**Kick-off: cord-hung robot platform with a lockable face**

University robotics labs want a small platform that hangs between three anchors, hauls itself about on three cords with its own winches, and picks up tool faces. Today they improvise, and each rig dies with its student. We plan 20 a year. It is mid-priced lab equipment: cost matters, but after safety.

**Work**
- Anchors form a triangle with sides of 2 to 4 m. Each cord pays out 4 m, at 0.07 m/s or more throughout.
- Cords rise from the platform at anything from 15 degrees to upright.
- The face weighs up to 0.3 kg.
- One charge lasts half an hour. The battery comes out without tools.

**Limits**
- It fits inside a 330 mm circle and is at most 150 mm high.
- It weighs at most 3.2 kg with battery, without face.
- Indoors, dry, at room temperature.

**Safety and control**
- If power or radio fails, it stays up.
- It can take a separate safety line.
- It knows each cord's length to 5 mm over the full 4 m, and its own tilt.

**What it must fit**
- Existing faces have three notched studs, 120 degrees apart on a 95 mm circle, which need 15 mm holes. The platform locks them itself, and a face must not go in where it cannot lock.
- Other lab gear bolts underneath through 5.5 mm holes at radii of 20, 40 and 55 mm, on six rays 60 degrees apart. The studs lie midway between rays.
- Labs also want to fix their own gear round the top without drilling.

**Upkeep**
Students change a worn cord without taking a winch apart, and everything opens with ordinary hand tools.

We have mills, lathes, a press brake, printers for filament and resin, and a small moulding press. Regular suppliers do castings, sheet metal, profiles, springs and wire, rubber, gears, circuit boards and finishing.

**Design reasoning**

### What the cords ask

Flat cords set the load. At the 3.2 kg limit with a 0.3 kg face, three cords at 15 degrees each pull 3.5 × 9.81 / (3 × sin 15°) = 44 N. At my estimated 2.78 kg it is about 39 N. Where only two cords carry the weight, the limit asks 3.5 × 9.81 / (2 × sin 15°) = 66 N of each. A braided 0.5 mm cord rated at 450 N has 6.8 times that when straight, but its knots can halve this; they are to be pull-tested.

Steep cords set the geometry. In the middle of a 2 m triangle the anchor is about 1,046 mm out from the cord exit, so 4 m of cord rises at acos(1046 / 4000) = 75 degrees.

### Choices that shape the platform

| Question | Chosen | Rejected, and why |
|---|---|---|
| Drum | 7 mm core, seven layers, straight on the motor | Single layer on 20 mm: 66 N × 10.25 mm = 0.68 N m needs a gearbox, and the 31 mm winding swings the cord about 21 degrees each way |
| Holding without power | Ratchet and sprung pawl | 20:1 worm: 0.07 m/s on the inner layer is 178 rpm, so the motor would turn at 3,570 rpm |
| Motor position | Lying in notches of the top plate | Standing on the plate: the ring rises 26 mm and the height becomes 161 mm |
| Cord length | Separate measuring wheel | Counting motor steps: one turn lying a layer too high is 3.1 mm wrong, and two break the target |
| Upper frame | Ring of slotted profile | Flat cut ring: gear fits only where a hole happens to be, and labs would drill the rest |

Three 3 mm plates stand on posts. The lower bay holds the battery, the middle bay the lock and controller, and the top plate the winches. A hexagon of six 90 mm rails sits above, its corners on a 218 mm circle. Each rail shows 55.5 mm between corners for lab gear, though on three of them an encoder bracket sits on part of it, and on the other three a winch's tongue takes part of the lower slot.

### Winch: torque against speed

Seven layers of 18 turns at a mean 10.5 mm diameter hold 4.16 m. The rest of the 4.3 m cord lies on the way to its eye and in the knots.

The top layer runs at 6.75 mm radius, so 39 N asks 0.26 N m and 44 N asks 0.30. A 42 mm stepper gives 0.33 running. At 200 rpm the inner layer moves π × 7.5 × 3.33 = 78 mm/s, and the top layer 141.

The 58 mm flanges clear the side rollers by 1.1 mm. The cord ends in a knot outside the free flange, so it is changed with the spool in place.

On the motor's shaft alone, the spool would pull with 39 N, or up to 66 N where two cords carry the weight at 15 degrees. The usual limit for such motors is 28 N, and motor and ratchet both hold the platform through the front bearing. So a second bearing, 7 x 14 mm, carries the spool's free end in an aluminium block on the top plate. The cord runs at most 19 mm from it and the motor's front bearing lies about 33.5 mm away, which leaves the motor 39 × 19 / 33.5 = 22 N. Parked, the pawl's push of 39 × 6.75 / 14.7 = 18 N adds 15 N, so the motor bears 37 N. At 66 N it would be 37 N running and 62 N parked, so the stronger motors need front bearings rated for that, and a life test. The outer ring is bedded in epoxy that sets only once the block is screwed down, so the block does not force the shaft.

The ratchet has 18 teeth, one per 2.4 mm of cord on the top layer. A solenoid holds the pawl out, and without current its spring drops it in. The solenoid gives only 0.2 N continuously, so the motor winds in one tooth before each release.

### Guiding and measuring a cord that may go anywhere

Four rollers surround the cord. The upper one is the measuring wheel, with the loaded cord in its 90-degree V. The lower one wears an O-ring that presses the cord into the V. Gaps of 0.25 and 0.3 mm between rollers are too small for a 0.5 mm cord.

One wheel turn is π × 18 = 56.5 mm of cord. A 12-bit magnetic sensor resolves 0.014 mm of that, and a Hall switch counts turns. A bearing on the magnet hub centres the sensor board, whose screws float in their bracket.

Above about 68 degrees the cord would saw the printed corner. A bow of polished 2.5 mm wire, 0.5 mm proud of the print, takes it instead. An upright cord wraps it by 22.4 degrees and presses with 2 × 39 × sin 11.2° = 15 N.

### Locking a face

One three-cornered cam on the platform's axis serves all three studs. A 30-degree turn puts its corners 6 mm into the stud holes. A flanged bearing in the middle plate takes the weight.

Lifting 3 N up a 30-degree bevel with friction 0.3 asks about 3 × tan 47° × 0.046 = 0.15 N m. The bus servo is rated at 0.9.

The lower plates have six stud holes. The battery tray's floor blanks two of the three that the cam does not serve, so a face turned by 60 degrees stays out.

### Making twenty a year

Even the made parts used six times come to only 120 a year, or 240 with a spare for each, so nothing earns a mould or die.

| Pieces | Material | Process and its demand |
|---|---|---|
| Rails | aluminium 6063-T6 | sawn from stock profile; straight, square ends |
| Ring corners, encoder brackets, roller housings, sensor cups, cradle, carrier caps, battery tray and cover, stop bracket | PETG | filament printing; a flat face to stand on |
| Motor mounts | ASA | filament printing; stands the motor's heat better |
| Three plates | acetal | laser-cut; flat, one thickness |
| Posts, rollers, wheels, magnet and flange hubs | aluminium 6061-T6 | turned; cross holes drilled in jigs |
| Spools | aluminium 6061-T6 | turned; ratchet teeth milled |
| Cam, outer bars, spool bearing blocks | aluminium 6061-T6 | milled from two sides |
| Shafts, pawl bushes | stainless 303 | turned, shafts ground for bearings |
| Pawls | stainless 304 | laser-cut, pivot reamed |
| Cord guards | stainless 304 | wire rolled to one radius, polished |
| Sensor carrier | aluminium 6061-T6 | laser-cut, three spokes bent |
| Sensor film; battery pad | PET; foam | cut from sheet |
| Circuit boards | FR4 | etched and reflowed |

Motors, servo, solenoids, drivers, bearings, magnets, O-rings, battery, switches and fasteners are bought.

### Power and leads

The battery is 11.1 V, 2 Ah, or 22 Wh. At 36 W that is 37 minutes to empty.

The stop button cuts the solenoids first, so the pawls drop while the motors still hold. Motor power goes half a second later. In flight the operator holds a key on the radio link, and 0.1 s without its signal does the same.

All controller sockets open outward at the board's edges, and are plugged last from between the plates. Motor leads drop behind their motors. The tilt sensor's and the servo's leads share one of the top plate's 15 mm holes.

### Building and opening it

1. Build each winch complete, with its bearing block on the spool's end, and lower it into the top plate.
2. Screw the servo cradle onto the three winch arms, which ties them together, then screw the bearing blocks down from below.
3. Hang the controller and fit the cam from below.
4. Stack posts, middle plate and bottom plate.
5. Lower the finished ring with its roller units over the posts, then the sensor carrier.
6. Plug the leads, tie the cord eyes, and slide in the battery behind its thumb-screw cover.

### Verdict against the brief

- **Circle 330 mm:** met, 293 mm over the outer bars.
- **Height 150 mm:** met, 135 mm from lower to upper screw heads.
- **Mass 3.2 kg:** 2.78 kg estimated with the present motors, which leaves 0.42 kg for stronger ones, the bolt threads and the other parts still to be added; to be weighed.
- **4 m of cord:** met; with 4 m out, about 0.2 m of the 4.3 m is left for the spool and the knots. In a 4 m triangle, right under one anchor, the others take 3.8 / cos 15° = 3.93 m.
- **0.07 m/s:** 0.078 at the slowest layer by calculation; torque on a low battery to be tested.
- **15 degrees to upright:** the guides allow it. Where three cords share the weight evenly, torque isn't shown: 0.30 N m at the mass limit leaves a tenth of 0.33 for friction, and a turn one layer higher asks 0.32. Parked, the motor's front bearing is over its 28 N. Missed where two do: 15 degrees would ask 58 N and 0.39 N m, or 66 N and 0.45 N m at the 3.2 kg limit, so the controller keeps to 24 degrees there. The winches need motors with more than 0.45 N m at speed, plus that friction and layer; their size, current and weight, which must stay within that limit, have to be worked out.
- **0.3 kg face, locked by the platform, no wrong entry:** met by geometry; wedging to be tested.
- **Half an hour:** to be tested with the stronger motors.
- **Battery without tools:** met.
- **Stays up:** pawls engage without power; the catch is to be tested.
- **Safety line:** each cord corner has a window and a 5.5 mm pin hole; strength to be tested.
- **Length to 5 mm:** to be tested. An error of 0.01 mm in pitch diameter gives 2.2 mm over 4 m, so every wheel is calibrated. Beyond the wheel, 4 m of cord stretches by about 4,000 × 3.5% × 39 / 450 = 12 mm under load, so the controller must correct for the pull.
- **Tilt:** a six-axis sensor sits on top; accuracy to be tested.
- **Hole pattern underneath:** missed in part. All 18 holes are there, but the battery tray uses two and blocks eleven from above, so only five take a bolt and nut. The other thirteen need fixed M5 threads, closed toward the battery. Room for them has to be worked out, since longer lower posts would also lift the cam away from the studs' notches.
- **Top fixing:** met by the slots, 55.5 mm a rail, once slot nuts that drop in from the side are added, since the corners close the rails' ends and the model's own nuts go in only there.
- **Cord change:** the spool stays in place. The outer bearing stands 5 mm off the flange, so tweezers can draw the cord's end out from below, and the knot is tied outside and pulled back. To be tried, since the knot sits only 4.5 mm from the axis.
- **Hand tools:** met for the screwed joints, missed for the glued ones: roller bearings and cord guards are glued in, so rollers with bearings and corners with guards come with each platform as whole spares; whether that will do is still to be asked. A new spool bearing is bedded into its block afresh.
- **Indoors, dry:** met; nothing is sealed. At room temperature, the motors' heat in their ASA mounts has to be worked out; if it softens them, they must be aluminium.
- **Cost:** not costed.

Trade-offs, some still open:
- About a degree past upright, the cord touches the corner's top edge, which needs a guard too.
- The lock's set screws see 0.15 N m in wedging. The controller limits the servo to its rated 0.9, which is to be tested on them, so that it cannot put its full 2.9 on them.
- The stop button serves on the bench only.
- The outer bars meet a wall that faces them. One turned by 20 degrees or more can touch an encoder bracket first, so the brackets need bumpers.

The model that follows has none of the stronger motors, thirteen bolt threads, upper cord guards, bracket bumpers and drop-in slot nuts yet. All must be in before any platform is delivered.

design.py (build123d, millimetres) builds the pieces and their assembly, and ends with product, the parts list, where each made piece names the folder of its shop programs. Its other words: bodies: what moves as one, the first standing still; joins: how the copies of a body hold; joints: a tree, each at 0 in the pose drawn; after: joints that move first; lifted: off the floor for this move; flexible: thin and springy; stops: copies that meet at the end of a range; loops: pins that close a linkage; couples: gears, screws, belts and cables; cables: drawn only; order: each copy with the way it comes from, and how far; show: about six seconds of the product at work; along: threaded on before the wire is fixed; yearly: how many are made in a year; spec: the ratings, loads, sizes and flows of such a product; drives: what moves each axis; tools: tool points with their payload. Part 1 of 3:

FILE: design.py
"""Floating face: a platform that hangs on the cords of its own three winches, with a servo-driven lock for its face."""

import math

from build123d import *


# A station has u outward, v anticlockwise and z up from the underside of the bottom plate.
STATIONS, POSTS = (60, 180, 300), (0, 120, 240)
LIFT = 2.75  # it stands on the heads of the screws under the bottom plate
LEAD, BREAK = 0.5, 0.3  # lead-in of pockets and bores; broken edge
M2_FREE, M25_FREE, M3_FREE, M4_FREE, M5_FREE = 2.4, 2.9, 3.4, 4.5, 5.5
M5_CLOSE = 5.2  # where the screw locates what it holds
M5_INSERT_D, M5_INSERT_L, M4_INSERT_D, M4_INSERT_L, M3_INSERT_D, M3_INSERT_L = 6, 6, 5, 4, 4, 5  # heat-set brass
TAPPING_PILOT, REAM_STOCK, DRILL_POINT = 1.7, 0.2, 0.3  # the point is so many diameters long

# Plates and posts
PLATE_T, POST_R, POST_D, POST_BORE = 3, 108.5, 10, 5.3
LOWER_POST, MIDDLE_POST, UPPER_POST = 17, 40, 27
MIDDLE_Z = PLATE_T + LOWER_POST
TOP_Z = MIDDLE_Z + PLATE_T + MIDDLE_POST
DECK_Z = TOP_Z + PLATE_T
LOW_SIDE, LOW_CORNER, TOP_SIDE, TOP_CORNER = 62.5, 8, 69.5, 5  # axis to edge; corner radius
DOCK_R, DOCK_D = 47.5, 15  # the studs of the face come in here
STAR_RADII, RAY_RADII = (20, 40, 55), (75, 95)
TIE_HOLES, TIE_D = ((58.5, -18.5), (50, 61)), 3
WAY_R, WAY_D = 24.5, 15  # cable holes of the top plate
SPOOL_NOTCH_U, SPOOL_NOTCH_V, NOTCH_PLAY = 34.5, -16, 0.3
LEAD_SLOT_W, LEAD_SLOT_L = 11, 7  # for the motor's lead
RISER_R, RISER_D = 64, 13  # the power leads pass the middle plate with their plug
ROD_L, ROD_Z = 65, 11

# Ring: 20 x 20 profile, slot 6
HEX_R, RAIL, RAIL_L, RAIL_CORNER, RAIL_BORE = 109, 20, 90, 1.5, 4.2
SLOT_HALF = ((3.5, 10), (3.1, 9.6), (3.1, 8.2), (5.5, 8.2), (5.5, 6.6), (2.8, 3.9))
NUT_HALF, NUT_L = ((2.9, 9.2), (2.9, 8.2), (5, 8.2), (5, 6.6), (3, 4.6)), 10
NUT_BALL_R, NUT_BALL_AT = 1.2, 3.2  # a sprung ball keeps each nut where a gauge has set it
SOCKET, RAIL_START = 20.3, (HEX_R - RAIL_L) / 2
CORNER_H = 26
RAIL_Z = DECK_Z + UPPER_POST + CORNER_H / 2
RING_TOP = RAIL_Z + CORNER_H / 2
POST_CORNER_W, POST_CORNER_L, POST_CORNER_SCREW, POST_CORNER_NOSE, POST_CORNER_FLAT = 26, 29.5, 19.5, 4, 10.5
FAIR_CORNER_W, FAIR_CORNER_L, FAIR_CORNER_SCREW, FAIR_CORNER_DROP = 25, 24, 17.5, 14
NOSE_W, NOSE_OUT, TETHER_U = 30, 15, 8
WINDOW_W, WINDOW_H, WINDOW_U, WINDOW_Z = 15, 15, 2, -0.5
WING_W, EAR_V = 78, 33.5

# Fairlead, about the point where the cord leaves
BLOCK_W, BLOCK_D, BLOCK_H = 58, 18, 47.5
CORD_Z = RAIL_Z - FAIR_CORNER_DROP - BLOCK_H / 2
CORE_W, CORE_T, CORE_PLAY, THROAT_D, BEARING_WINDOW = 50.6, 9, 0.2, 9, 9.2
CHEEK_V, CHEEK_NOTCH_V, CHEEK_NOTCH_H, CHEEK_HOLE, EAR_T, GUSSET_T = 13, 21.5, 8, 6, 4, 4.2
NUT_TRAP = 4.2  # from an ear's screw to the wall that keeps its nut from turning
BOLT_AT, BOLT_L = 18.5, 40
ROLLER_D, ROLLER_W, ROLLER_PLAY, ROLLER_GLUE = 20, 4, 0.5, 0.03
ROLLER_ROOM = 1.3  # between a side roller and its cheek
CORD_D, RIM_GAP, SIDE_GAP = 0.5, 0.25, 0.3  # neither gap lets the cord out
PINCH_AT, SIDE_AT = (ROLLER_D + RIM_GAP) / 2, (ROLLER_D + ROLLER_W) / 2 + SIDE_GAP
GROOVE_D, GROOVE_R = 17.5, 0.5  # the loaded cord runs on metal, in a V of 90 degrees round the measuring wheel
TYRE_SEAT, TYRE_T, TYRE_FIT = 18.7, 2, 0.04  # an O-ring 18 x 2, stretched onto the pinch roller, shuts the V and presses the cord into it
METER_D, TYRE_D = GROOVE_D + CORD_D, TYRE_SEAT + 2 * TYRE_T
B604_BORE, B604_D, B604_W, B604_RING = 4, 12, 4, 6.2  # ball bearing 604
AXLE_L, SEAT_PLAY, END_PLAY, SHOULDER_D = 12, 0.1, 0.3, 5.8
SLIP = 0.02  # shafts and spigots are so much under their bearings' bores
WHEEL_W = ROLLER_W + 2 * ROLLER_PLAY
METER_FROM, METER_L, METER_FLAT, METER_FLAT_L = -48, 56, 1.6, 9
BAR_U, BAR_T, BAR_H, BAR_ROUND = 26, 10, 9, 3
BAR_THREAD, BAR_DRILL = 6.2, 7.5
EYE_D, EYE_WIRE, EYE_Z = 7, 1.4, 36

# Cord guard: a bow of polished wire is let into the lower edge of the corner's nose, and holds a steep cord off the print
GUARD_D, GUARD_PROUD, GUARD_ARC = 2.5, 0.5, 100
GUARD_PLAY, GUARD_SEAT_ARC = 0.15, GUARD_ARC + 4
NOSE_RISE = NOSE_OUT - BLOCK_D / 2
NOSE_R = ((NOSE_W / 2) ** 2 + NOSE_RISE ** 2) / (2 * NOSE_RISE)
GUARD_R, GUARD_U, GUARD_Z = NOSE_R + GUARD_PROUD - GUARD_D / 2, NOSE_OUT - NOSE_R, GUARD_D / 2 - FAIR_CORNER_DROP

# Encoder bracket and magnet hub
BRACKET_T, BRACKET_FROM, BRACKET_TO, BRACKET_SCREWS = 2.5, 40, 64, (46.5, 58.5)
SHELF_V, UPRIGHT_V, WALL_U, SHELF_U, RIB_V, RIB_T, UPRIGHT_H = -40, -68, -11, 19, -51.3, 2.8, 42
HALL_U, HALL_VS, HALL_L, HALL_W, HALL_T, HALL_DROP = 16.5, (-57, -43), 26, 20, 1.6, 14
ENCODER_HOLES, ENCODER_FLOAT = 18, 2.6  # the screws float in the upright, so that the hub's bearing centres the board
ENCODER_NEAR, ENCODER_FAR, ENCODER_SOCKETS, PCB_T = 12, 19, 4.2, 1.6
ENCODER_V = UPRIGHT_V + BRACKET_T
HUB_V, HUB_L, HUB_D, HUB_NECK_D, HUB_STEP_D = -61, 22, 13.5, 10.5, 11.5
HUB_STEPS, HUB_SCREW, HUB_INDEX, HUB_BORE_L = (11, 12.8, 14), 17.8, 8, 10
MR128_BORE, MR128_D, MR128_W, MR128_RING = 8, 12, 3.5, 9  # ball bearing MR128 on the hub's spigot
CUP_D, CUP_BORE, CUP_ARM_W, CUP_ARM_H = 16, 11, 5, 4.5
CUP_SEAT = HUB_V - ENCODER_V - PCB_T  # leaves 1.15 between the sensor and its magnet
MAGNET_D, MAGNET_T, INDEX_D, INDEX_T, GLUE = 6, 2.5, 3, 2, 0.1

# Winch: NEMA 17 face
MOTOR_R, MOTOR_Z = TOP_SIDE, TOP_Z + PLATE_T / 2
MOTOR_W, MOTOR_L, MOTOR_CHAMFER, MOTOR_HOLES, PILOT_D, PILOT_H = 42.3, 38, 4.5, 31, 22, 2
SHAFT_D, SHAFT_FLAT, MOTOR_SHAFT_L, MOTOR_FLAT_L = 5, 2, 24, 21
MOUNT_W, MOUNT_V, MOUNT_WALL, MOUNT_ROUND, MOUNT_PLAY = 49, 16.5, 2.5, 2.5, 0.3
MOTOR_V = MOUNT_V + MOUNT_WALL
MOUNT_END = MOTOR_V + MOTOR_L
PLUG_W, PLUG_T, PLUG_H, PLUG_V, PLUG_NOTCH_W, PLUG_NOTCH_V = 14, 4.5, 7, 49.5, 16.5, 45.5
PAD, PAD_GAP = ((88, MOUNT_V + 0.5), (91.5, 19), (91.5, 45), (72, 45)), 0.5
TONGUE_W, TONGUE_H, TONGUE_ALONG = 5.9, 3, (41, 50)  # stands in the rail's lower slot and takes the cord's pull
VENT_W, VENT_L, VENT_V, VENT_PITCH = 7, 22, 40, 12
FOOT_U, FOOT_W, FOOT_FROM, FOOT_TO, FOOT_VS, ARM_T = 13.5, 10, 17, 57, (27, 47), 6.5
SPOOL_D = 58  # the flange clears the side roller by 1.1, more than the play of the prints between them
SPOOL_V, SPOOL_W, FLANGE_T, FLANGE_BEVEL = -5, 14, 2.5, 1.5
SPOOL_CORE, NECK_D, NECK_L, KNOT_D, KNOT_R, LAYERS = 7, 14, 4, 1, 4.5, 7
SPOOL_SCREW = SPOOL_W + NECK_L / 2
B687_D, B687_W, B687_RING = 14, 5, 9  # ball bearing 687; its bore is as wide as the spool's core
SPIGOT_L = 10  # leaves 5 between the free flange and the bearing, to reach the cord's end
HOUSING_D, HOUSING_H, HOUSING_PLAY, HOUSING_U, HOUSING_V = 21, 6, 0.15, (44, 61.5), -26
HOUSING_SCREWS = ((48.5, -21), (57.5, -21))
CORD_OUT, COIL_D = 4000, SPOOL_CORE + 2 * LAYERS * CORD_D
MM_A_DEGREE = math.pi * (COIL_D - CORD_D) / 360  # on the top layer, which asks the most torque

# Brake: a pawl drops into a ratchet on the spool unless a solenoid holds it out; x is outward, y down from the motor's axis
RATCHET_D, RATCHET_ROOT_D, RATCHET_T, TEETH, TOOTH_LAND, TOOTH_ROUND = 31, 24, 3, 18, 4, 1.1
SPOOL_L = SPOOL_W + NECK_L + RATCHET_T
PIVOT, PIVOT_D, PIVOT_PLAY, PAWL_PLAY = (-MOTOR_HOLES / 2, MOTOR_HOLES / 2), 5, 0.05, 0.25
PAWL_V, PAWL_T, PAWL_HUB, PAWL_TAIL, PAWL_TAIL_W, PAWL_FORK = 14.75, 2.5, 5, 19, 8, 3.5
BUSH_D, BUSH_BORE, WASHER_T = 8, 3.1, 0.5  # the pivot is a bush whose foot is screwed flat on the motor's face
BUSH_FOOT, BUSH_L = MOTOR_V - PAWL_V - PAWL_T / 2 - PAWL_PLAY, MOTOR_V - PAWL_V + PAWL_T / 2 + PAWL_PLAY
PAWL_NOSE = ((3, -3), (10.7, 0.2), (15.3, -1.6), (15.3, 2), (12, 4), (0, PAWL_HUB))
SOLENOID_X, SOLENOID_L, SOLENOID_W, SOLENOID_H, SOLENOID_HOLES, STROKE = 4, 20, 10, 11, 10, 3
PLUNGER_D, CLEVIS_D, CLEVIS_PIN = 4, 7, 2.5
SOLENOID_Y, HANGER_V, HANGER_T = PIVOT[1] + PAWL_TAIL, PAWL_V + SOLENOID_W / 2, 3

# Servo (Feetech STS3215 face) and its cradle, turned by SERVO_TURN; cradle heights count from its feet
SERVO_TURN, SERVO_L, SERVO_W, SERVO_H, SERVO_NOSE, SERVO_CHAMFER = 30, 45.2, 24.7, 29, 10.1, 2.8
SERVO_SEAMS, SERVO_PAD, SERVO_SOCKET, SERVO_LEDGE_W, SERVO_LEDGE_H, SERVO_RIB = (6.2, 19), 1.5, 15.5, 4, 1, 0.6
SERVO_HOLES, SERVO_TAIL_HOLE = ((8.3, -10.25), (8.3, 10.25), (29, 10.25), (29, -10.25)), 32.75
HORN_D, HORN_T, HORN_GAP, HORN_BOSS, HORN_CIRCLE, HORN_RECESS = 20, 3, 0.5, 6, 14, 2
CRADLE_Z = DECK_Z + ARM_T
FOOT_H, STEP_H, STEP_U = 12.5, 4.5, 37
SEAT_FROM, SEAT_TO, SEAT_W, SEAT_H, SEAT_T, SEAT_BEVEL = -11.5, 38.5, 30, 17.5, 3, 4.5
TAB_U, TAB_V, TAB_H, TAB_HEEL = -21.5, 9.5, 16.8, (-10, -3, 9.5)
RAMP_U, RAMP_VS = -24.5, (-12.5, -6.5)  # from the tab down to the front foot
TAIL_PIER = ((STEP_U, 9), (35, 7), (28.5, 7), (28.5, -8.5))
SPOT_D, SPOT_DEPTH = 4.2, 1  # under the servo's screws
REAR_PIER, FRONT_PIER = ((11, 13.5), (-2, 13.5)), ((-10.5, -12), (-10.5, -7), (-20, -5))
SERVO_Z = CRADLE_Z + SEAT_H
HORN_Z = SERVO_Z - SERVO_PAD - HORN_GAP - HORN_T

# Lock
CONE_H, CONE_D, CONE_FLANGE_D, CONE_FLANGE, CONE_SCREW, CONE_COUNTERBORE = 14, 9, 20.5, 3, 10, 6
CAM_SIDE, CAM_CORNER, CAM_T, CAM_LAND, CAM_SLOPE = 26, 6, 4, 1.5, 30
CAM_BOSS_D, CAM_BOSS_H = 7, 0.5
F695_D, F695_W, F695_FLANGE_D, F695_FLANGE_T, F695_RING = 13, 4, 15, 1, 7.6  # flanged ball bearing F695
F695_SEAT = F695_D - 0.03
CAM_Z = MIDDLE_Z + F695_W + CAM_BOSS_H
LOCK_SHAFT_L, LOCK_FLAT_L = 66, 7
LOCK_FLATS = (CAM_Z + CAM_T + CONE_SCREW - MIDDLE_Z, HORN_Z - CONE_SCREW - MIDDLE_Z)

# Sensor carrier
CAP_T, SPOKE_W, SPOKE_T, SPOKE_FROM, SPOKE_L, SPOKE_SLOPE, SPOKE_BEND = 3, 4, 2.5, 17, 86.5, 4.2, 7.5
PERCH_W, PERCH_L, PERCH_TOP = 19.5, 24, 9.5
FILM_T = 0.25  # keeps the sensor's board off the metal
IMU_W, IMU_L, IMU_T, IMU_HOLES, IMU_PADS_X, IMU_PITCH = 15.7, 20.8, 1.2, ((-5, -7.3), (-5, 7.3)), 6.1, 2.54

# Electrics
CONTROL_SIDE, CONTROL_TIP, CONTROL_HOLE, STANDOFF_AT, STANDOFF_L, STUD_L = 41, 64, 11, (30, 37), 18, 6
DRIVER_AT, DRIVER_W, DRIVER_L, HEADER, SINK_W, SINK_H = (32.4, 2), 15.2, 20.3, 2.5, 9, 9
CONTROL_Z = TOP_Z - STANDOFF_L - PCB_T
SH_X, SHROUD, KEY_W, PLUG_GRIP = -13.4, 0.6, 2, 0.04  # SH_X: the pins of the encoder board's sockets
# Friction-lock connectors: the socket's length, width and depth, what the plug stands out, ways, pitch
CONNECTORS = {"XH": (17.4, 6.1, 9.2, 2.8, 6, 2.5), "PH": (9.9, 4.8, 6.3, 2, 4, 2), "PH2": (5.9, 4.8, 6.3, 2, 2, 2), "SPOX": (9.9, 4.9, 6.6, 3, 3, 2.5),
              "VH": (7.9, 8.5, 11, 6, 2, 3.96), "SH4": (6, 2.9, 4.3, 2, 4, 1), "SH3": (5, 2.9, 4.3, 2, 3, 1)}
XT30 = (10.2, 5.2, 13, 8, 2, 5)  # the battery's connector
# Every socket of the controller lies at an edge and opens outward: its kind, the way it faces, how far out its mouth is, and how far aside
MOTOR_PORTS, ENCODER_PORTS = ([(kind, a, CONTROL_SIDE, v) for a in STATIONS] for kind, v in (("XH", -18.5), ("PH", -33.3)))
POWER_PORT, IMU_PORT = ("VH", POSTS[1], CONTROL_TIP, 5), ("PH", POSTS[1], CONTROL_TIP, -5)
STOP_PORT, SERVO_PORT = ("PH2", POSTS[0], CONTROL_TIP, 6), ("SPOX", POSTS[0], CONTROL_TIP, -4.5)
PORTS = [POWER_PORT, STOP_PORT, *MOTOR_PORTS, *ENCODER_PORTS, SERVO_PORT, IMU_PORT]
# The battery slides into a tray from the rear station's side; the middle plate is 2.3 above it, which leaves room to swell
BATTERY_L, BATTERY_W, BATTERY_H, BATTERY_AT, BATTERY_LEAD_V = 102, 50, 13.5, (3.5, 12), 30.5
TRAY_T, TRAY_FLOOR, TRAY_PLAY, TRAY_H, TRAY_LUG, TRAY_LUG_H = 2, 1.2, 0.5, LOWER_POST - BREAK, 11, 8
COVER_T, COVER_PLAY, COVER_BOSS, COVER_NOTCH, COVER_TONGUE = 3, 0.25, 8, 7, 8
FOAM_T, FOAM_SQUEEZE, FOAM_L, FOAM_H, FOAM_V = 4, 1.2, 36, 12, 7
TRAY_HALF, TRAY_BACK = BATTERY_W / 2 + TRAY_PLAY, BATTERY_AT[0] - BATTERY_L / 2
COVER_U = TRAY_BACK + BATTERY_L + FOAM_T - FOAM_SQUEEZE
COVER_SCREW = (BATTERY_AT[1] - TRAY_HALF - COVER_BOSS / 2 - 1, LOWER_POST / 2)
INLINE_V, STRAP_U, STRAP_W, STRAP_T = 48, 56, 2.5, 1  # the battery's socket is strapped under the middle plate's rear edge
STRAP_HOLES = [(STRAP_U, INLINE_V + side * (XT30[0] + STRAP_T) / 2) for side in (1, -1)]
SWITCH_R, ROCKER_HOLE, LUG_V, LUG_Z = 86, (12.9, 19.2), 3.5, 9
STOP_AT, STOP_H, STOP_D, STOP_L, STOP_LUG = (61, -50), 13, 12, 11, 5
ANGLE_W, ANGLE_H, ANGLE_FOOT, ANGLE_T, ANGLE_SCREWS = 34, 21, 13, 4, ((-8.5, -13), (-8.5, 13))

UP = (Align.CENTER, Align.CENTER, Align.MIN)
DOWN = (Align.CENTER, Align.CENTER, Align.MAX)
ALONG_U, ALONG_V, OVER = Rot(0, 90, 0), Rot(-90, 0, 0), Rot(180, 0, 0)


def turned(angle, u, v):
    c, s = math.cos(math.radians(angle)), math.sin(math.radians(angle))
    return (u * c - v * s, u * s + v * c)


def on_rail(side, along, out):
    """A point beside a rail, measured from the corner of the hexagon where that rail starts."""
    return turned(30 * side, out, side * along)


def slot_frame(side, along, face):
    """On a rail's centre line, z toward its top (0), outer (90) or inner (-90) slot."""
    return Rot(0, 0, 30 * side) * Pos(0, side * along, 0) * Rot(0, face, 0)


def mirrored(half):
    return [*half, *[(-x, y) for x, y in reversed(half)]]


def outline(points, plane=Plane.XY):
    """A polygon on a plane, facing the way the plane does."""
    area = sum(a[0] * b[1] - b[0] * a[1] for a, b in zip(points, [*points[1:], points[0]]))
    with BuildSketch(plane) as sketch:
        Polygon(*(points if area > 0 else points[::-1]), align=None)
    return sketch.sketch


def triangle(side, corner, plane=Plane.XY):
    with BuildSketch(plane) as sketch:
        RegularPolygon(2 * side, 3)
        fillet(sketch.vertices(), corner)
    return sketch.sketch


def spin(profile, mode=Mode.ADD):
    """Revolves (radius, z) points about z."""
    revolve(outline(profile, Plane.XZ), Axis.Z, mode=mode)


def ring_profile(bore, d, z0, z1, inner=BREAK, outer=BREAK):
    a, b = bore / 2, d / 2
    return [(a + inner, z0), (b - outer, z0), (b, z0 + outer), (b, z1 - outer), (b - outer, z1), (a + inner, z1), (a, z1 - inner), (a, z0 + inner)]


def pin_profile(d, z0, z1, edge):
    return [(0, z0), (d / 2 - edge, z0), (d / 2, z0 + edge), (d / 2, z1 - edge), (d / 2 - edge, z1), (0, z1)]


def bore(places, d, depth, align=UP):
    with Locations(*places):
        Cylinder(d / 2, depth, align=align, mode=Mode.SUBTRACT)


def drilled(place, d, depth):
    """A blind hole along z that ends in the drill's point."""
    revolve(place * outline([(0, 0), (d / 2, 0), (d / 2, depth), (0, depth + DRILL_POINT * d)], Plane.XZ), Axis(place), mode=Mode.SUBTRACT)


def pocket(plane, w, h, depth):
    """A rectangular pocket behind a plane, with its lead-in."""
    corners = lambda more: [(x * (w / 2 + more), y * (h / 2 + more)) for x, y in ((1, 1), (-1, 1), (-1, -1), (1, -1))]
    extrude(outline(corners(0), plane), -depth, mode=Mode.SUBTRACT)
    loft([outline(corners(LEAD), plane), outline(corners(0), plane.offset(-LEAD))], mode=Mode.SUBTRACT)


def sockets(length, screw, faces):
    for side in (1, -1):
        pocket(Plane((*on_rail(side, length, 0), 0), x_dir=(0, 0, 1), z_dir=(*on_rail(side, 1, 0), 0)), SOCKET, SOCKET, length - RAIL_START)
        bore([slot_frame(side, screw, face) for face in faces], M3_FREE, CORNER_H / 2)


def star(radii, angles):
    return [turned(a, r, 0) for a in angles for r in radii]


# ---------------------------------------------------------------- plates and posts

POST_HOLES = [(p, M5_FREE) for p in star([POST_R], POSTS)]
DOCK_HOLES = [(p, DOCK_D) for p in star([DOCK_R], range(30, 360, 60))]
BOTTOM_HOLES = POST_HOLES + DOCK_HOLES + [(p, M5_FREE) for p in star(STAR_RADII, range(0, 360, 60)) + star(RAY_RADII, POSTS)]
MIDDLE_HOLES = (POST_HOLES + DOCK_HOLES + [(turned(STATIONS[2], *p), TIE_D) for p in TIE_HOLES] + [(turned(POSTS[1], RISER_R, 0), RISER_D)]
                + [(turned(STATIONS[0], STOP_AT[0] + x, STOP_AT[1] + y), M3_FREE) for x, y in ANGLE_SCREWS] + [(turned(STATIONS[0], *p), TIE_D) for p in STRAP_HOLES])
TOP_HOLES = (POST_HOLES + [((0, 0), M5_FREE)] + [(p, WAY_D) for p in star([WAY_R], STATIONS)]
             + [(turned(a, FOOT_U, v), M4_FREE) for a in STATIONS for v in FOOT_VS] + [(turned(a, *STANDOFF_AT), M3_FREE) for a in STATIONS]
             + [(turned(a, *p), M3_FREE) for a in STATIONS for p in HOUSING_SCREWS])


def plate_holes(holes):
    for at, d in holes:
        bore([at], d, PLATE_T)


def make_bottom_plate():
    with BuildPart() as part:
        extrude(triangle(LOW_SIDE, LOW_CORNER), PLATE_T)
        plate_holes(BOTTOM_HOLES)
    return part.part


def make_middle_plate():
    with BuildPart() as part:
        extrude(triangle(LOW_SIDE, LOW_CORNER), PLATE_T)
        plate_holes(MIDDLE_HOLES)
        with Locations((0, 0, PLATE_T)):
            CounterSinkHole(F695_SEAT / 2, F695_D / 2 + BREAK, counter_sink_angle=90)  # bearing seat
        with Locations(Rot(0, 0, POSTS[1]) * Pos(SWITCH_R, 0)):
            Box(*ROCKER_HOLE, PLATE_T, align=UP, mode=Mode.SUBTRACT)
    return part.part


def make_top_plate():
    inner, front, back = MOTOR_R - MOUNT_W / 2 - NOTCH_PLAY, MOUNT_V - NOTCH_PLAY, MOUNT_END + NOTCH_PLAY
    notch = [(TOP_SIDE + 1, SPOOL_NOTCH_V), (SPOOL_NOTCH_U, SPOOL_NOTCH_V), (SPOOL_NOTCH_U, front), (inner, front), (inner, back + LEAD_SLOT_L),
             (inner + LEAD_SLOT_W, back + LEAD_SLOT_L), (inner + LEAD_SLOT_W, back), (TOP_SIDE + 1, back)]
    with BuildPart() as part:
        extrude(triangle(TOP_SIDE, TOP_CORNER), PLATE_T)
        for a in STATIONS:
            extrude(outline([turned(a, *p) for p in notch]), PLATE_T, mode=Mode.SUBTRACT)
        plate_holes(TOP_HOLES)
    return part.part


def post(length, hole):
    with BuildPart() as part:
        spin(ring_profile(hole, POST_D, 0, length))
    return part.part


def make_lower_post():
    return post(LOWER_POST, 5)  # tapped M5


def make_middle_post():
    return post(MIDDLE_POST, POST_BORE)


def make_upper_post():
    return post(UPPER_POST, 5)  # tapped M5


# ---------------------------------------------------------------- ring

def make_rail():
    with BuildPart() as part:
        with BuildSketch():
            RectangleRounded(RAIL, RAIL, RAIL_CORNER)
            Circle(RAIL_BORE / 2, mode=Mode.SUBTRACT)
        extrude(amount=RAIL_L / 2, both=True)
        for a in range(0, 360, 90):
            extrude(outline([turned(a, *p) for p in mirrored(SLOT_HALF)]), RAIL_L / 2, both=True, mode=Mode.SUBTRACT)
    return part.part


def post_corner_outline(length, flat, plane):
    half = POST_CORNER_W / 2
    arm = [on_rail(1, length, half), on_rail(1, length, -half)] + ([on_rail(1, flat, -half)] if flat else [])
    with BuildSketch(plane) as sketch:
        Polygon((half / math.cos(math.radians(30)), 0), *arm, *[(x, -y) for x, y in reversed(arm)], align=None)
        fillet(sketch.vertices().sort_by(Axis.X)[-1], POST_CORNER_NOSE)
    return sketch.sketch


def make_post_corner():
    with BuildPart() as part:
        extrude(post_corner_outline(POST_CORNER_L, POST_CORNER_FLAT, Plane.XY), CORNER_H / 2, both=True)
        sockets(POST_CORNER_L, POST_CORNER_SCREW, (0, 90, -90))
        with Locations((POST_R - HEX_R, 0)):
            Hole(M5_FREE / 2)
    return part.part


def make_fairlead_corner():
    half, floor = FAIR_CORNER_W / 2, Plane.XY.offset(-FAIR_CORNER_DROP)
    shoulder = on_rail(1, (NOSE_W - half) / math.sqrt(3), half)
    arm = [(BLOCK_D / 2, NOSE_W / 2), shoulder, on_rail(1, FAIR_CORNER_L, half), on_rail(1, FAIR_CORNER_L, -half)]
    crotch = (-half / math.cos(math.radians(30)), 0)
    wing_t = FAIR_CORNER_DROP - SOCKET / 2
    seat = Plane((GUARD_U, 0, -FAIR_CORNER_DROP), x_dir=(*turned(-GUARD_SEAT_ARC / 2, 1, 0), 0), z_dir=(*turned(-GUARD_SEAT_ARC / 2, 0, -1), 0))
    with BuildPart() as part:
        with BuildSketch(floor):
            with BuildLine():
                Polyline(*arm, crotch, *[(x, -y) for x, y in reversed(arm)])
                ThreePointArc((BLOCK_D / 2, -NOSE_W / 2), (NOSE_OUT, 0), arm[0])
            make_face()
        extrude(amount=FAIR_CORNER_DROP + CORNER_H / 2, dir=(0, 0, 1))
        sockets(FAIR_CORNER_L, FAIR_CORNER_SCREW, (90, -90))
        extrude(outline([arm[3], crotch, on_rail(-1, FAIR_CORNER_L, -half)], floor), wing_t)  # web
        with BuildSketch(floor):  # wings that carry the fairlead
            Rectangle(BLOCK_D, WING_W)
            with Locations((0, EAR_V), (0, -EAR_V)):
                Circle(M5_CLOSE / 2, mode=Mode.SUBTRACT)
        extrude(amount=wing_t)
        with Locations((WINDOW_U, 0, WINDOW_Z)):  # window and pin hole for a tether
            Box(NOSE_OUT, WINDOW_W, WINDOW_H, align=(Align.MIN, Align.CENTER, Align.CENTER), mode=Mode.SUBTRACT)
        with Locations((TETHER_U, 0)):
            Hole(M5_FREE / 2)
        with BuildSketch(seat) as section:  # seat of the cord guard; its ends run into the wings, where the cheeks shut them in
            with Locations((GUARD_R, 0)):
                Rectangle(GUARD_D + 2 * GUARD_PLAY, GUARD_D + GUARD_PLAY, align=(Align.CENTER, Align.MIN))
            fillet(section.vertices().group_by(Axis.Y)[-1].sort_by(Axis.X)[0], GUARD_D / 2 + GUARD_PLAY)
        revolve(axis=Axis(seat.origin, (0, 0, 1)), revolution_arc=GUARD_SEAT_ARC, mode=Mode.SUBTRACT)
    return part.part


def make_cord_guard():
    """A bow about z. A steep cord bends round it and presses it into its seat."""
    with BuildPart() as part:
        with BuildSketch(Plane.XZ.rotated((0, 0, -GUARD_ARC / 2))):
            with Locations((GUARD_R, 0)):
                Circle(GUARD_D / 2)
        revolve(axis=Axis.Z, revolution_arc=GUARD_ARC)
        chamfer(part.faces().filter_by(GeomType.PLANE).edges(), BREAK)
    return part.part


ENCODER_SCREWS = [(x * ENCODER_HOLES / 2, y * ENCODER_HOLES / 2) for x in (-1, 1) for y in (-1, 1)]


def make_encoder_bracket():
    top, wall_out = RAIL / 2 + BRACKET_T, WALL_U + BRACKET_T
    gusset = [(wall_out, top), (wall_out, 0), (SHELF_U, 0)]
    at_v = lambda v: Plane.XZ.offset(-v)
    shaft = Pos(0, UPRIGHT_V, CORD_Z + PINCH_AT - RAIL_Z) * ALONG_V
    with BuildPart() as part:
        extrude(outline([on_rail(-1, BRACKET_FROM, -RAIL / 2), (WALL_U, SHELF_V), (wall_out, SHELF_V), (wall_out, UPRIGHT_V), (WALL_U, UPRIGHT_V),
                         on_rail(-1, BRACKET_TO, -RAIL / 2)], Plane.XY.offset(RAIL / 2)), BRACKET_T)
        extrude(outline([(WALL_U, top), (WALL_U, -BRACKET_T), (SHELF_U, -BRACKET_T), (SHELF_U, 0), (wall_out, 0), (wall_out, top)], at_v(SHELF_V)), SHELF_V - UPRIGHT_V)
        extrude(outline([(WALL_U, 0), (WALL_U, -UPRIGHT_H), (SHELF_U, -UPRIGHT_H), (SHELF_U, 0)], at_v(UPRIGHT_V)), -BRACKET_T)
        for v in (UPRIGHT_V, RIB_V):
            extrude(outline(gusset, at_v(v)), -RIB_T)
        bore([shaft * Pos(*p) for p in ENCODER_SCREWS], ENCODER_FLOAT, BRACKET_T)
        bore([slot_frame(-1, along, 0) for along in BRACKET_SCREWS], M3_FREE, top)
        bore([(HALL_U, v, 0) for v in HALL_VS], M25_FREE, BRACKET_T, DOWN)
    return part.part


def make_sensor_cup():
    """Stands on the encoder board, round the sensor, and holds the hub's bearing on its axis."""
    with BuildPart() as part:
        with BuildSketch():
            for turn in (45, -45):
                SlotCenterToCenter(ENCODER_HOLES * math.sqrt(2), CUP_ARM_W, rotation=turn)
        extrude(amount=CUP_ARM_H)
        Cylinder(CUP_D / 2, CUP_SEAT + MR128_W, align=UP)
        bore([(0, 0)], CUP_BORE, CUP_SEAT)
        with Locations((0, 0, CUP_SEAT + MR128_W)):
            CounterSinkHole((MR128_D + SEAT_PLAY) / 2, MR128_D / 2 + LEAD, MR128_W, counter_sink_angle=90)
        bore(ENCODER_SCREWS, TAPPING_PILOT, CUP_ARM_H)
    return part.part


# ---------------------------------------------------------------- fairlead

IDLERS = (Pos(0, 0, -PINCH_AT) * ALONG_V, Pos(0, SIDE_AT, 0), Pos(0, -SIDE_AT, 0))
METER = Pos(0, 0, PINCH_AT) * ALONG_V
BOLT_HOLES = [Pos(0, y * BOLT_AT, z * BOLT_AT) * ALONG_U for y in (1, -1) for z in (1, -1)]


def make_fairlead_core():
    """One of two equal halves that shut the rollers in; the joint face is x = 0."""
    room, seat = ROLLER_D / 2 + ROLLER_PLAY, WHEEL_W + 2 * B604_W + END_PLAY
    with BuildPart() as part:
        Box(CORE_T, CORE_W, BLOCK_H)
        chamfer(part.edges().filter_by(Axis.Z), LEAD)
        bore([METER, *IDLERS], 2 * room, WHEEL_W, Align.CENTER)
        bore(IDLERS[:1], TYRE_D + 2 * ROLLER_PLAY, TYRE_T + 2 * ROLLER_PLAY, Align.CENTER)  # way for the tyre
        for place in IDLERS:  # shoulders for the bearings' inner rings
            with Locations(place * Pos(0, 0, (ROLLER_W + END_PLAY) / 2), place * OVER * Pos(0, 0, (ROLLER_W + END_PLAY) / 2)):
                Cylinder(SHOULDER_D / 2, ROLLER_PLAY, align=UP)
        bore(IDLERS, B604_BORE + SEAT_PLAY, AXLE_L + 2 * END_PLAY, Align.CENTER)
        bore([METER], B604_D + SEAT_PLAY, seat, Align.CENTER)
        with Locations(METER):  # the bearings show through both faces
            Box(CORE_T, BEARING_WINDOW, seat, mode=Mode.SUBTRACT)
        bore([METER], B604_RING + 1, seat + 2 * LEAD, Align.CENTER)
        bore([METER], B604_BORE + 1, CORE_W, Align.CENTER)
        bore([ALONG_U], THROAT_D, CORE_T, Align.CENTER)
        bore(BOLT_HOLES, M5_CLOSE, CORE_T, Align.CENTER)
        split(bisect_by=Plane.YZ, keep=Keep.TOP)
    return part.part


def make_fairlead_cheek():
    side, top, ear = BLOCK_W / 2, BLOCK_H / 2, WING_W / 2
    under = top - EAR_T
    slot, floor = (CORE_T + CORE_PLAY) / 2, CORE_W / 2 + CORE_PLAY
    with BuildPart() as part:
        extrude(outline([(CHEEK_V, -top), (side, -top), (side, under - (ear - side)), (ear, under), (ear, top), (CHEEK_V, top)], Plane.YZ), BLOCK_D / 2, both=True)
        extrude(outline([(EAR_V - NUT_TRAP, under), (EAR_V - NUT_TRAP, -top), (ear, -top), (ear, under)], Plane.YZ), BLOCK_D / 2 - GUSSET_T, both=True, mode=Mode.SUBTRACT)
        extrude(outline(mirrored([(slot + LEAD, CHEEK_V), (slot, CHEEK_V + LEAD), (slot, floor)])), top, both=True, mode=Mode.SUBTRACT)
        Box(BLOCK_D, 2 * CHEEK_NOTCH_V, CHEEK_NOTCH_H, mode=Mode.SUBTRACT)
        bore(IDLERS[1:2], ROLLER_D + 2 * ROLLER_ROOM, CHEEK_NOTCH_H, Align.CENTER)
        bore(BOLT_HOLES, M5_CLOSE, BLOCK_D, Align.CENTER)
        bore([METER], CHEEK_HOLE, EAR_V)
        bore([(0, EAR_V, top)], M5_CLOSE, EAR_T, DOWN)
    return part.part


def make_idler_roller():
    with BuildPart() as part:
        spin(ring_profile(B604_D + ROLLER_GLUE, ROLLER_D, -ROLLER_W / 2, ROLLER_W / 2))
    return part.part


def make_pinch_roller():
    with BuildPart() as part:
        add(make_idler_roller())
        Torus((TYRE_SEAT + TYRE_T) / 2, TYRE_T / 2, mode=Mode.SUBTRACT)  # seat of the tyre
    return part.part


def make_measuring_wheel():
    hole, rim, a, b = B604_BORE / 2, ROLLER_D / 2, ROLLER_W / 2, WHEEL_W / 2
    apex = GROOVE_D / 2 + GROOVE_R - GROOVE_R * math.sqrt(2)
    half = [(hole, b - BREAK), (hole + BREAK, b), (SHOULDER_D / 2, b), (SHOULDER_D / 2 + b - a, a), (rim - BREAK, a), (rim, a - BREAK), (rim, rim - apex)]
    with BuildPart() as part:
        with BuildSketch(Plane.XZ) as section:
            Polygon(*[(r, -z) for r, z in half], (apex, 0), *reversed(half), align=None)
            fillet(section.vertices().sort_by_distance((apex, 0))[0], GROOVE_R)
        revolve(axis=Axis.Z)
    return part.part


def flat(at, z0, z1):
    """A flat on a shaft along z, facing +x."""
    with Locations((at, 0, z0)):
        Box(SHAFT_D, SHAFT_D, z1 - z0, align=(Align.MIN, Align.CENTER, Align.MIN), mode=Mode.SUBTRACT)


def make_measuring_shaft():
    with BuildPart() as part:
        spin(pin_profile(B604_BORE - SLIP, 0, METER_L, BREAK))
        flat(METER_FLAT, 0, METER_FLAT_L)
    return part.part


def make_magnet_hub():
    hole, seat, neck = B604_BORE / 2, (MAGNET_D + GLUE) / 2, HUB_NECK_D / 2
    spigot, shoulder, body = (MR128_BORE - SLIP) / 2, MR128_RING / 2, MR128_W + LEAD
    with BuildPart() as part:
        spin([(0, MAGNET_T), (seat, MAGNET_T), (seat, BREAK), (seat + BREAK, 0), (spigot - BREAK, 0), (spigot, BREAK), (spigot, MR128_W), (shoulder, MR128_W), (shoulder, body),
              (HUB_D / 2 - BREAK, body), (HUB_D / 2, body + BREAK), (HUB_D / 2, HUB_STEPS[0]), (HUB_STEP_D / 2, HUB_STEPS[1]), (neck, HUB_STEPS[2]), (neck, HUB_L - BREAK),
              (neck - BREAK, HUB_L), (hole + BREAK, HUB_L), (hole, HUB_L - BREAK), (hole, HUB_L - HUB_BORE_L), (0, HUB_L - HUB_BORE_L)])
        drilled(Pos(0, 0, HUB_L) * OVER, B604_BORE - REAM_STOCK, HUB_BORE_L + 1)
        bore([Pos(0, 0, HUB_SCREW) * ALONG_U], 3, HUB_D)  # tapped M3
        drilled(Pos(0, -HUB_D / 2, HUB_INDEX) * ALONG_V, INDEX_D + GLUE, INDEX_T + LEAD)
    return part.part


BAR_HOLES = [(x * BOLT_AT, 0) for x in (1, -1)]


def make_outer_bar():
    """A bumper: it meets a wall or a neighbour before the rollers do."""
    with BuildPart() as part:
        with BuildSketch():
            SlotCenterToCenter(2 * BOLT_AT, BAR_H)
        extrude(amount=BAR_T)
        fillet(part.edges().group_by(Axis.Z)[-1], BAR_ROUND)
        bore(BAR_HOLES, 5, BAR_THREAD)  # tapped M5
        for p in BAR_HOLES:
            drilled(Pos(*p), 4.2, BAR_DRILL)
    return part.part


# ---------------------------------------------------------------- winch

MOTOR_SCREWS = [(x * MOTOR_HOLES / 2, y * MOTOR_HOLES / 2) for x in (-1, 1) for y in (-1, 1)]
FACE_SCREWS = [p for p in MOTOR_SCREWS if p != PIVOT]
SOLENOID_SCREWS = [(side * SOLENOID_HOLES / 2, 0) for side in (-1, 1)]
SOLENOID = ALONG_V * Pos(SOLENOID_X, SOLENOID_Y, HANGER_V)


def make_motor_mount():
    """The motor's axis is y; the arm reaches in over the top plate."""
    half, deck, pad_top = MOUNT_W / 2, DECK_Z - MOTOR_Z, RAIL_Z - RAIL / 2 - PAD_GAP - MOTOR_Z
    tip, knee = FOOT_U - FOOT_W / 2 - MOTOR_R, FOOT_U + FOOT_W / 2 - MOTOR_R
    front, back = Plane.XZ.offset(-MOUNT_V), Plane((0, MOUNT_END, 0), x_dir=(1, 0, 0), z_dir=(0, 1, 0))
    with BuildPart() as part:
        extrude(outline([(half, -half), (half, half), (-half, half), (knee, deck + ARM_T), (tip, deck + ARM_T), (tip, deck), (-half, deck), (-half, -half)], front), MOUNT_V - MOUNT_END)
        fillet(part.edges().filter_by(Axis.Y).group_by(Axis.X)[-1], MOUNT_ROUND)
        extrude(outline([(u - MOTOR_R, v) for u, v in PAD], Plane.XY.offset(half)), pad_top - half)
        with Locations(Pos(HEX_R - MOTOR_R, 0, pad_top) * slot_frame(1, sum(TONGUE_ALONG) / 2, 0)):
            Box(TONGUE_W, TONGUE_ALONG[1] - TONGUE_ALONG[0], TONGUE_H, align=UP)
        chamfer(part.edges().group_by(Axis.Z)[-1], LEAD)
        with Locations(SOLENOID * Pos(0, SOLENOID_H / 2, 0)):  # hanger for the brake's solenoid
            Box(SOLENOID_L, SOLENOID_Y + SOLENOID_H / 2 - half, HANGER_T, align=(Align.CENTER, Align.MAX, Align.MIN))
        bore([SOLENOID * Pos(*p) for p in SOLENOID_SCREWS], M2_FREE, HANGER_T)
        with BuildSketch(Plane.XY.offset(-half)):
            with Locations((0, VENT_V)):
                with GridLocations(VENT_PITCH, 0, 3, 1):
                    SlotOverall(VENT_L, VENT_W, rotation=90)
        extrude(amount=half, mode=Mode.SUBTRACT)
        pocket(back, MOTOR_W + MOUNT_PLAY, MOTOR_W + MOUNT_PLAY, MOTOR_L)
        with Locations((0, PLUG_NOTCH_V, 0)):
            Box(PLUG_NOTCH_W, MOTOR_L, MOUNT_W, align=(Align.CENTER, Align.MIN, Align.MIN), mode=Mode.SUBTRACT)
        bore([ALONG_V], PILOT_D + MOUNT_PLAY, MOTOR_V)
        bore([ALONG_V * Pos(*p) for p in FACE_SCREWS], M3_FREE, MOTOR_V)
        bore([ALONG_V * Pos(*PIVOT)], BUSH_D + PAWL_PLAY, MOTOR_V)
        bore([(FOOT_U - MOTOR_R, v, deck) for v in FOOT_VS], M4_FREE, ARM_T)
        bore([(STANDOFF_AT[0] - MOTOR_R, STANDOFF_AT[1], deck)], M3_INSERT_D, M3_INSERT_L + 2)
    return part.part


TOOTH_ROOT, TOOTH_BACK = (0, RATCHET_ROOT_D / 2), turned(90 + 360 / TEETH - TOOTH_LAND, RATCHET_D / 2, 0)


def make_spool():
    """The teeth's steep faces lead when cord runs out."""
    r, core, neck, tip, hole = SPOOL_D / 2, SPOOL_CORE / 2, NECK_D / 2, RATCHET_D / 2, SHAFT_D / 2
    a, b, c, end = FLANGE_T, SPOOL_W - FLANGE_T, SPOOL_L - RATCHET_T, SPOOL_L
    with BuildSketch() as gap:
        Polygon(TOOTH_ROOT, (0, tip + 1), (TOOTH_BACK[0], tip + 1), TOOTH_BACK, align=None)
        fillet(gap.vertices().sort_by(Axis.Y)[0], TOOTH_ROUND)
    with BuildPart() as part:
        spin([(hole + BREAK, -SPIGOT_L), (core - BREAK, -SPIGOT_L), (core, BREAK - SPIGOT_L), (core, 0), (r, 0), (r, a - FLANGE_BEVEL), (r - FLANGE_BEVEL, a), (core, a), (core, b), (r - FLANGE_BEVEL, b), (r, b + FLANGE_BEVEL), (r, SPOOL_W),
              (neck, SPOOL_W), (neck, c), (tip, c), (tip, end), (hole + LEAD, end), (hole, end - LEAD), (hole, BREAK - SPIGOT_L)])
        with BuildSketch(Plane.XY.offset(c)):
            with PolarLocations(0, TEETH):
                add(gap.sketch)
        extrude(amount=RATCHET_T, mode=Mode.SUBTRACT)
        bore([Pos(0, 0, SPOOL_SCREW) * ALONG_U], 3, neck)  # tapped M3
        bore([(0, KNOT_R)], KNOT_D, a)  # the cord passes the free flange and ends in a stopper knot, so it is changed in place
    return part.part


def make_bearing_block():
    """Carries the spool's free end; its foot stands on the top plate, beside the notch."""
    (start, stop), deck, back = HOUSING_U, DECK_Z - MOTOR_Z, SPOOL_V - SPIGOT_L
    seat = Pos(0, back, 0) * ALONG_V
    with BuildPart() as part:
        with Locations(seat):
            Cylinder(HOUSING_D / 2, B687_W, align=UP)
        with Locations((start - MOTOR_R, HOUSING_V, deck)):
            Box(stop - start, back + B687_W - HOUSING_V, HOUSING_H, align=(Align.MIN, Align.MIN, Align.MIN))
        bore([seat], B687_D + 2 * HOUSING_PLAY, B687_W)
        bore([(u - MOTOR_R, v, deck) for u, v in HOUSING_SCREWS], 3, HOUSING_H)  # tapped M3
    return part.part


def make_pawl():
    """A tooth presses on the nose inside the line through the pivot, and so draws the pawl in."""
    with BuildPart() as part:
        with BuildSketch():
            Circle(PAWL_HUB)
            Polygon(*PAWL_NOSE, align=None)
            Rectangle(PAWL_TAIL_W, PAWL_TAIL + PAWL_FORK, align=(Align.CENTER, Align.MIN))
            with Locations((0, PAWL_TAIL + PAWL_FORK)):
                SlotCenterToCenter(2 * PAWL_FORK + 1, CLEVIS_PIN + PAWL_PLAY, rotation=90, mode=Mode.SUBTRACT)
            Circle(PIVOT_D / 2, mode=Mode.SUBTRACT)
        extrude(amount=PAWL_T)
    return part.part


def make_pawl_bush():
    hole, foot, journal = BUSH_BORE / 2, BUSH_D / 2, (PIVOT_D - PIVOT_PLAY) / 2
    with BuildPart() as part:
        spin([(hole, 0), (foot - BREAK, 0), (foot, BREAK), (foot, BUSH_FOOT), (journal, BUSH_FOOT), (journal, BUSH_L - BREAK), (journal - BREAK, BUSH_L), (hole, BUSH_L)])
    return part.part


# ---------------------------------------------------------------- lock

def foot_point(station, u, v):
    return turned(station - SERVO_TURN, u, v)

def make_servo_cradle():
    """Three feet on the winches' arms carry the servo's seat; x runs along the servo."""
    inner, outer, half, under = FOOT_U - FOOT_W / 2, FOOT_U + FOOT_W / 2, SEAT_W / 2, SEAT_H - SEAT_T
    toe, heel, heel_z = TAB_HEEL
    with BuildPart() as part:
        for a in STATIONS:
            extrude(outline([foot_point(a, *p) for p in ((inner, FOOT_FROM), (outer, FOOT_FROM), (outer, FOOT_TO), (inner, FOOT_TO))]), FOOT_H)
        extrude(outline([(FOOT_FROM, -inner), (FOOT_FROM, -outer), (STEP_U, -outer), (STEP_U, -inner)], Plane.XY.offset(STEP_H)), FOOT_H, mode=Mode.SUBTRACT)
        extrude(outline([(FOOT_TO, -inner), *TAIL_PIER]), FOOT_H)
        extrude(outline([(STEP_U, -inner), *TAIL_PIER]), under)
        extrude(outline([foot_point(STATIONS[0], inner, FOOT_FROM + SEAT_T), foot_point(STATIONS[0], outer, FOOT_FROM + SEAT_T), *REAR_PIER]), TAB_H)
        extrude(outline([foot_point(STATIONS[1], inner, FOOT_FROM + 1), *FRONT_PIER, foot_point(STATIONS[1], FOOT_U, FOOT_FROM + SEAT_T)]), under)
        extrude(outline([(SEAT_FROM, under), (SEAT_TO, under), (SEAT_TO, under + 1), (SEAT_TO - SEAT_BEVEL, SEAT_H), (SEAT_FROM, SEAT_H)], Plane.XZ), half, both=True)
        extrude(outline([(TAB_V, TAB_H), (TAB_V, under), (heel, heel_z), (toe, heel_z), (-half, under), (-half, TAB_H)], Plane.YZ.offset(TAB_U)), SEAT_FROM - TAB_U)
        extrude(outline([(TAB_U, TAB_H), (RAMP_U, FOOT_H), (TAB_U, FOOT_H)], Plane.XZ.offset(-RAMP_VS[1])), RAMP_VS[1] - RAMP_VS[0])
        fillet(part.edges().filter_by(Axis.Z).filter_by(lambda e: math.hypot(e.center().X, e.center().Y) > FOOT_TO), 2 * BREAK)  # the feet's outer corners
        with Locations((0, 0, SEAT_H)):  # pilot for the servo's nose
            CounterSinkHole(HORN_D / 2 + BREAK, HORN_D / 2 + BREAK + LEAD, SEAT_T, counter_sink_angle=90)
        bore([(*p, SEAT_H) for p in SERVO_HOLES[:3]], M2_FREE, SEAT_T, DOWN)
        bore([(*p, under) for p in SERVO_HOLES[:3]], SPOT_D, SPOT_DEPTH)
        bolts = [foot_point(a, FOOT_U, v) for a in STATIONS for v in FOOT_VS]
        bore(bolts, M4_INSERT_D, STEP_H)
        bore([(*p, STEP_H) for p in bolts], M5_FREE, FOOT_H - STEP_H)
    return part.part


HORN_HOLES = star([HORN_CIRCLE / 2], range(0, 360, 90))
CONE_SCREWS = star([HORN_CIRCLE / 2], (90, 270))


def make_flange_hub():
    """Joins the lock shaft to the servo's horn, and a second one to the cam; the flange's face is z = 0."""
    hole, rim = SHAFT_D / 2, CONE_FLANGE_D / 2
    with BuildPart() as part:
        spin([(hole + BREAK, 0), (rim - BREAK, 0), (rim, BREAK), (rim, CONE_FLANGE), (CONE_D / 2, CONE_H), (hole + BREAK, CONE_H), (hole, CONE_H - BREAK), (hole, BREAK)])
        bore(CONE_SCREWS, M3_FREE, CONE_H)
        bore([(*p, CONE_FLANGE) for p in CONE_SCREWS], CONE_COUNTERBORE, CONE_H)
        bore([Pos(0, 0, CONE_SCREW) * ALONG_U], 3, rim)  # tapped M3
    return part.part


def make_lock_shaft():
    with BuildPart() as part:
        spin(pin_profile(SHAFT_D - SLIP, 0, LOCK_SHAFT_L, LEAD))
        for z in LOCK_FLATS:
            flat(SHAFT_FLAT, z - LOCK_FLAT_L / 2, z + LOCK_FLAT_L / 2)
    return part.part


FLAT_TURN = SERVO_TURN - 90
CAM_SCREWS = [turned(FLAT_TURN, *p) for p in CONE_SCREWS]


def make_lock_cam():
    """A turn of 30 degrees wedges its bevelled corners into notches in three studs of the face; they then stand on dead centre."""
    rise = CAM_T - CAM_LAND
    with BuildPart() as part:
        extrude(triangle(CAM_SIDE, CAM_CORNER), CAM_LAND)
        extrude(triangle(CAM_SIDE, CAM_CORNER, Plane.XY.offset(CAM_LAND)), rise, taper=90 - CAM_SLOPE)
        Cylinder(CAM_BOSS_D / 2, CAM_BOSS_H, align=DOWN)
        with Locations((0, 0, CAM_T)):
            CounterSinkHole(SHAFT_D / 2, SHAFT_D / 2 + BREAK, counter_sink_angle=90)
        bore(CAM_SCREWS, 3, CAM_T)  # tapped M3
    return part.part


# ---------------------------------------------------------------- sensor carrier and electrics

SPOKE = Pos(SPOKE_FROM, 0, PERCH_TOP) * Rot(0, SPOKE_SLOPE, 0)  # on a spoke's upper face, x toward its tip


def perch(smaller=0, plane=Plane.XY):
    """The sensor's seat, with a slot for its lead."""
    with BuildSketch(plane) as sketch:
        Rectangle(PERCH_W - smaller, PERCH_L - smaller)
        with Locations((IMU_PADS_X, 2 * IMU_PITCH)):
            SlotOverall(4 * IMU_PITCH, IMU_PITCH, rotation=90, mode=Mode.SUBTRACT)
    return sketch.sketch


def make_sensor_carrier():
    under, half = PERCH_TOP - SPOKE_T, PERCH_W / 2
    bend_under, tip_under, tip = ((p.X, p.Z) for p in ((SPOKE * Pos(x, 0, z)).position for x, z in ((SPOKE_T * math.tan(math.radians(SPOKE_SLOPE / 2)), -SPOKE_T), (SPOKE_L, -SPOKE_T), (SPOKE_L, 0))))
    with BuildSketch(Plane.XZ) as side:
        Polygon((half, under), bend_under, tip_under, tip, (SPOKE_FROM, PERCH_TOP), (half, PERCH_TOP), align=None)
        inner, outer = side.vertices().sort_by(Axis.X)[2:4]
        fillet(inner, SPOKE_BEND)
        fillet(outer, SPOKE_BEND + SPOKE_T)
    with BuildPart() as part:
        extrude(perch(plane=Plane.XY.offset(under)), SPOKE_T)
        for a in POSTS:
            extrude(Rot(0, 0, a) * side.sketch, SPOKE_W / 2, both=True)
        bore(IMU_HOLES, 2, PERCH_TOP)  # tapped M2
    return part.part


def make_carrier_cap():
    """Lies on a post corner; a spoke's tip is glued into its groove."""
    with BuildPart() as part:
        extrude(post_corner_outline(RAIL_START, None, Plane.XY), CAP_T)
        bore([(POST_R - HEX_R, 0)], M5_FREE, CAP_T)
        with Locations(Pos(-HEX_R, 0) * SPOKE * Pos(0, 0, -SPOKE_T)):
            Box(SPOKE_L + BREAK, SPOKE_W + 2 * GLUE, CAP_T, align=(Align.MIN, Align.CENTER, Align.MIN), mode=Mode.SUBTRACT)
    return part.part


def make_sensor_film():
    with BuildPart() as part:
        extrude(perch(1), FILM_T)
        bore(IMU_HOLES, M2_FREE, FILM_T)
    return part.part


def make_inertial_board():
    with BuildPart() as part:
        Box(IMU_W, IMU_L, IMU_T, align=UP)
        bore(IMU_HOLES, M2_FREE, IMU_T)
    return part.part


ENCODER_OUTLINE = [(ENCODER_NEAR, ENCODER_NEAR), (-ENCODER_FAR, ENCODER_NEAR), (-ENCODER_FAR, -ENCODER_NEAR), (ENCODER_NEAR, -ENCODER_NEAR)]
CONTROL_OUTLINE = [turned(a, CONTROL_TIP, side * (2 * CONTROL_SIDE - CONTROL_TIP) / math.sqrt(3)) for a in POSTS for side in (-1, 1)]
CONTROL_SCREWS = [turned(a, *STANDOFF_AT) for a in STATIONS]


def make_encoder_board():
    with BuildPart() as part:
        extrude(outline(ENCODER_OUTLINE), PCB_T)
        bore(ENCODER_SCREWS, M2_FREE, PCB_T)
    return part.part


def port_pins(kind, angle, mouth, v):
    """The middle of a socket's row of pins."""
    return (mouth - CONNECTORS[kind][2], v)


def make_controller_board():
    u, v = port_pins(*POWER_PORT)
    with BuildPart() as part:
        extrude(outline(CONTROL_OUTLINE), PCB_T)
        bore(CONTROL_SCREWS, 3.2, PCB_T)
        bore([(0, 0)], CONTROL_HOLE, PCB_T)
        bore([turned(POWER_PORT[1], u, v + side * CONNECTORS["VH"][-1] / 2) for side in (1, -1)], 1.7, PCB_T)  # pins of the power socket
    return part.part


TRAY_SCREWS = [turned(180, STAR_RADII[2], 0), turned(-60, STAR_RADII[1], 0)]


def make_battery_tray():
    """Its floor blanks two of the three dock holes that the cam does not serve, so a face goes in only the way that locks."""
    middle, half, back = BATTERY_AT[1], TRAY_HALF + TRAY_T, TRAY_BACK - TRAY_T
    rear, side = TRAY_SCREWS
    with BuildPart() as part:
        with Locations((back, middle)):
            Box(COVER_U - back, 2 * half, TRAY_H, align=(Align.MIN, Align.CENTER, Align.MIN))
        with Locations((COVER_U, middle + half)):  # this wall runs on, and takes the cover's tongue
            Box(COVER_T + TRAY_T, TRAY_T, TRAY_H, align=(Align.MIN, Align.MAX, Align.MIN))
        with Locations((COVER_U, middle + half, COVER_SCREW[1])):
            Box(COVER_T + COVER_PLAY, TRAY_T, COVER_TONGUE + 2 * COVER_PLAY, align=(Align.MIN, Align.MAX, Align.CENTER), mode=Mode.SUBTRACT)
        with Locations((COVER_U, COVER_SCREW[0])):
            Box(COVER_BOSS, COVER_BOSS, TRAY_H, align=(Align.MAX, Align.CENTER, Align.MIN))
        with BuildSketch():  # lugs
            SlotCenterPoint((back, rear[1]), rear, TRAY_LUG)
            SlotCenterPoint((side[0], middle - half), side, TRAY_LUG)
        extrude(amount=TRAY_LUG_H)
        with Locations((TRAY_BACK, middle, TRAY_FLOOR)):
            Box(COVER_U - TRAY_BACK, 2 * TRAY_HALF, TRAY_H, align=(Align.MIN, Align.CENTER, Align.MIN), mode=Mode.SUBTRACT)
        bore(TRAY_SCREWS, M5_INSERT_D, TRAY_LUG_H)
        bore([Pos(COVER_U, *COVER_SCREW) * ALONG_U], M3_INSERT_D, M3_INSERT_L + 2, DOWN)
    return part.part
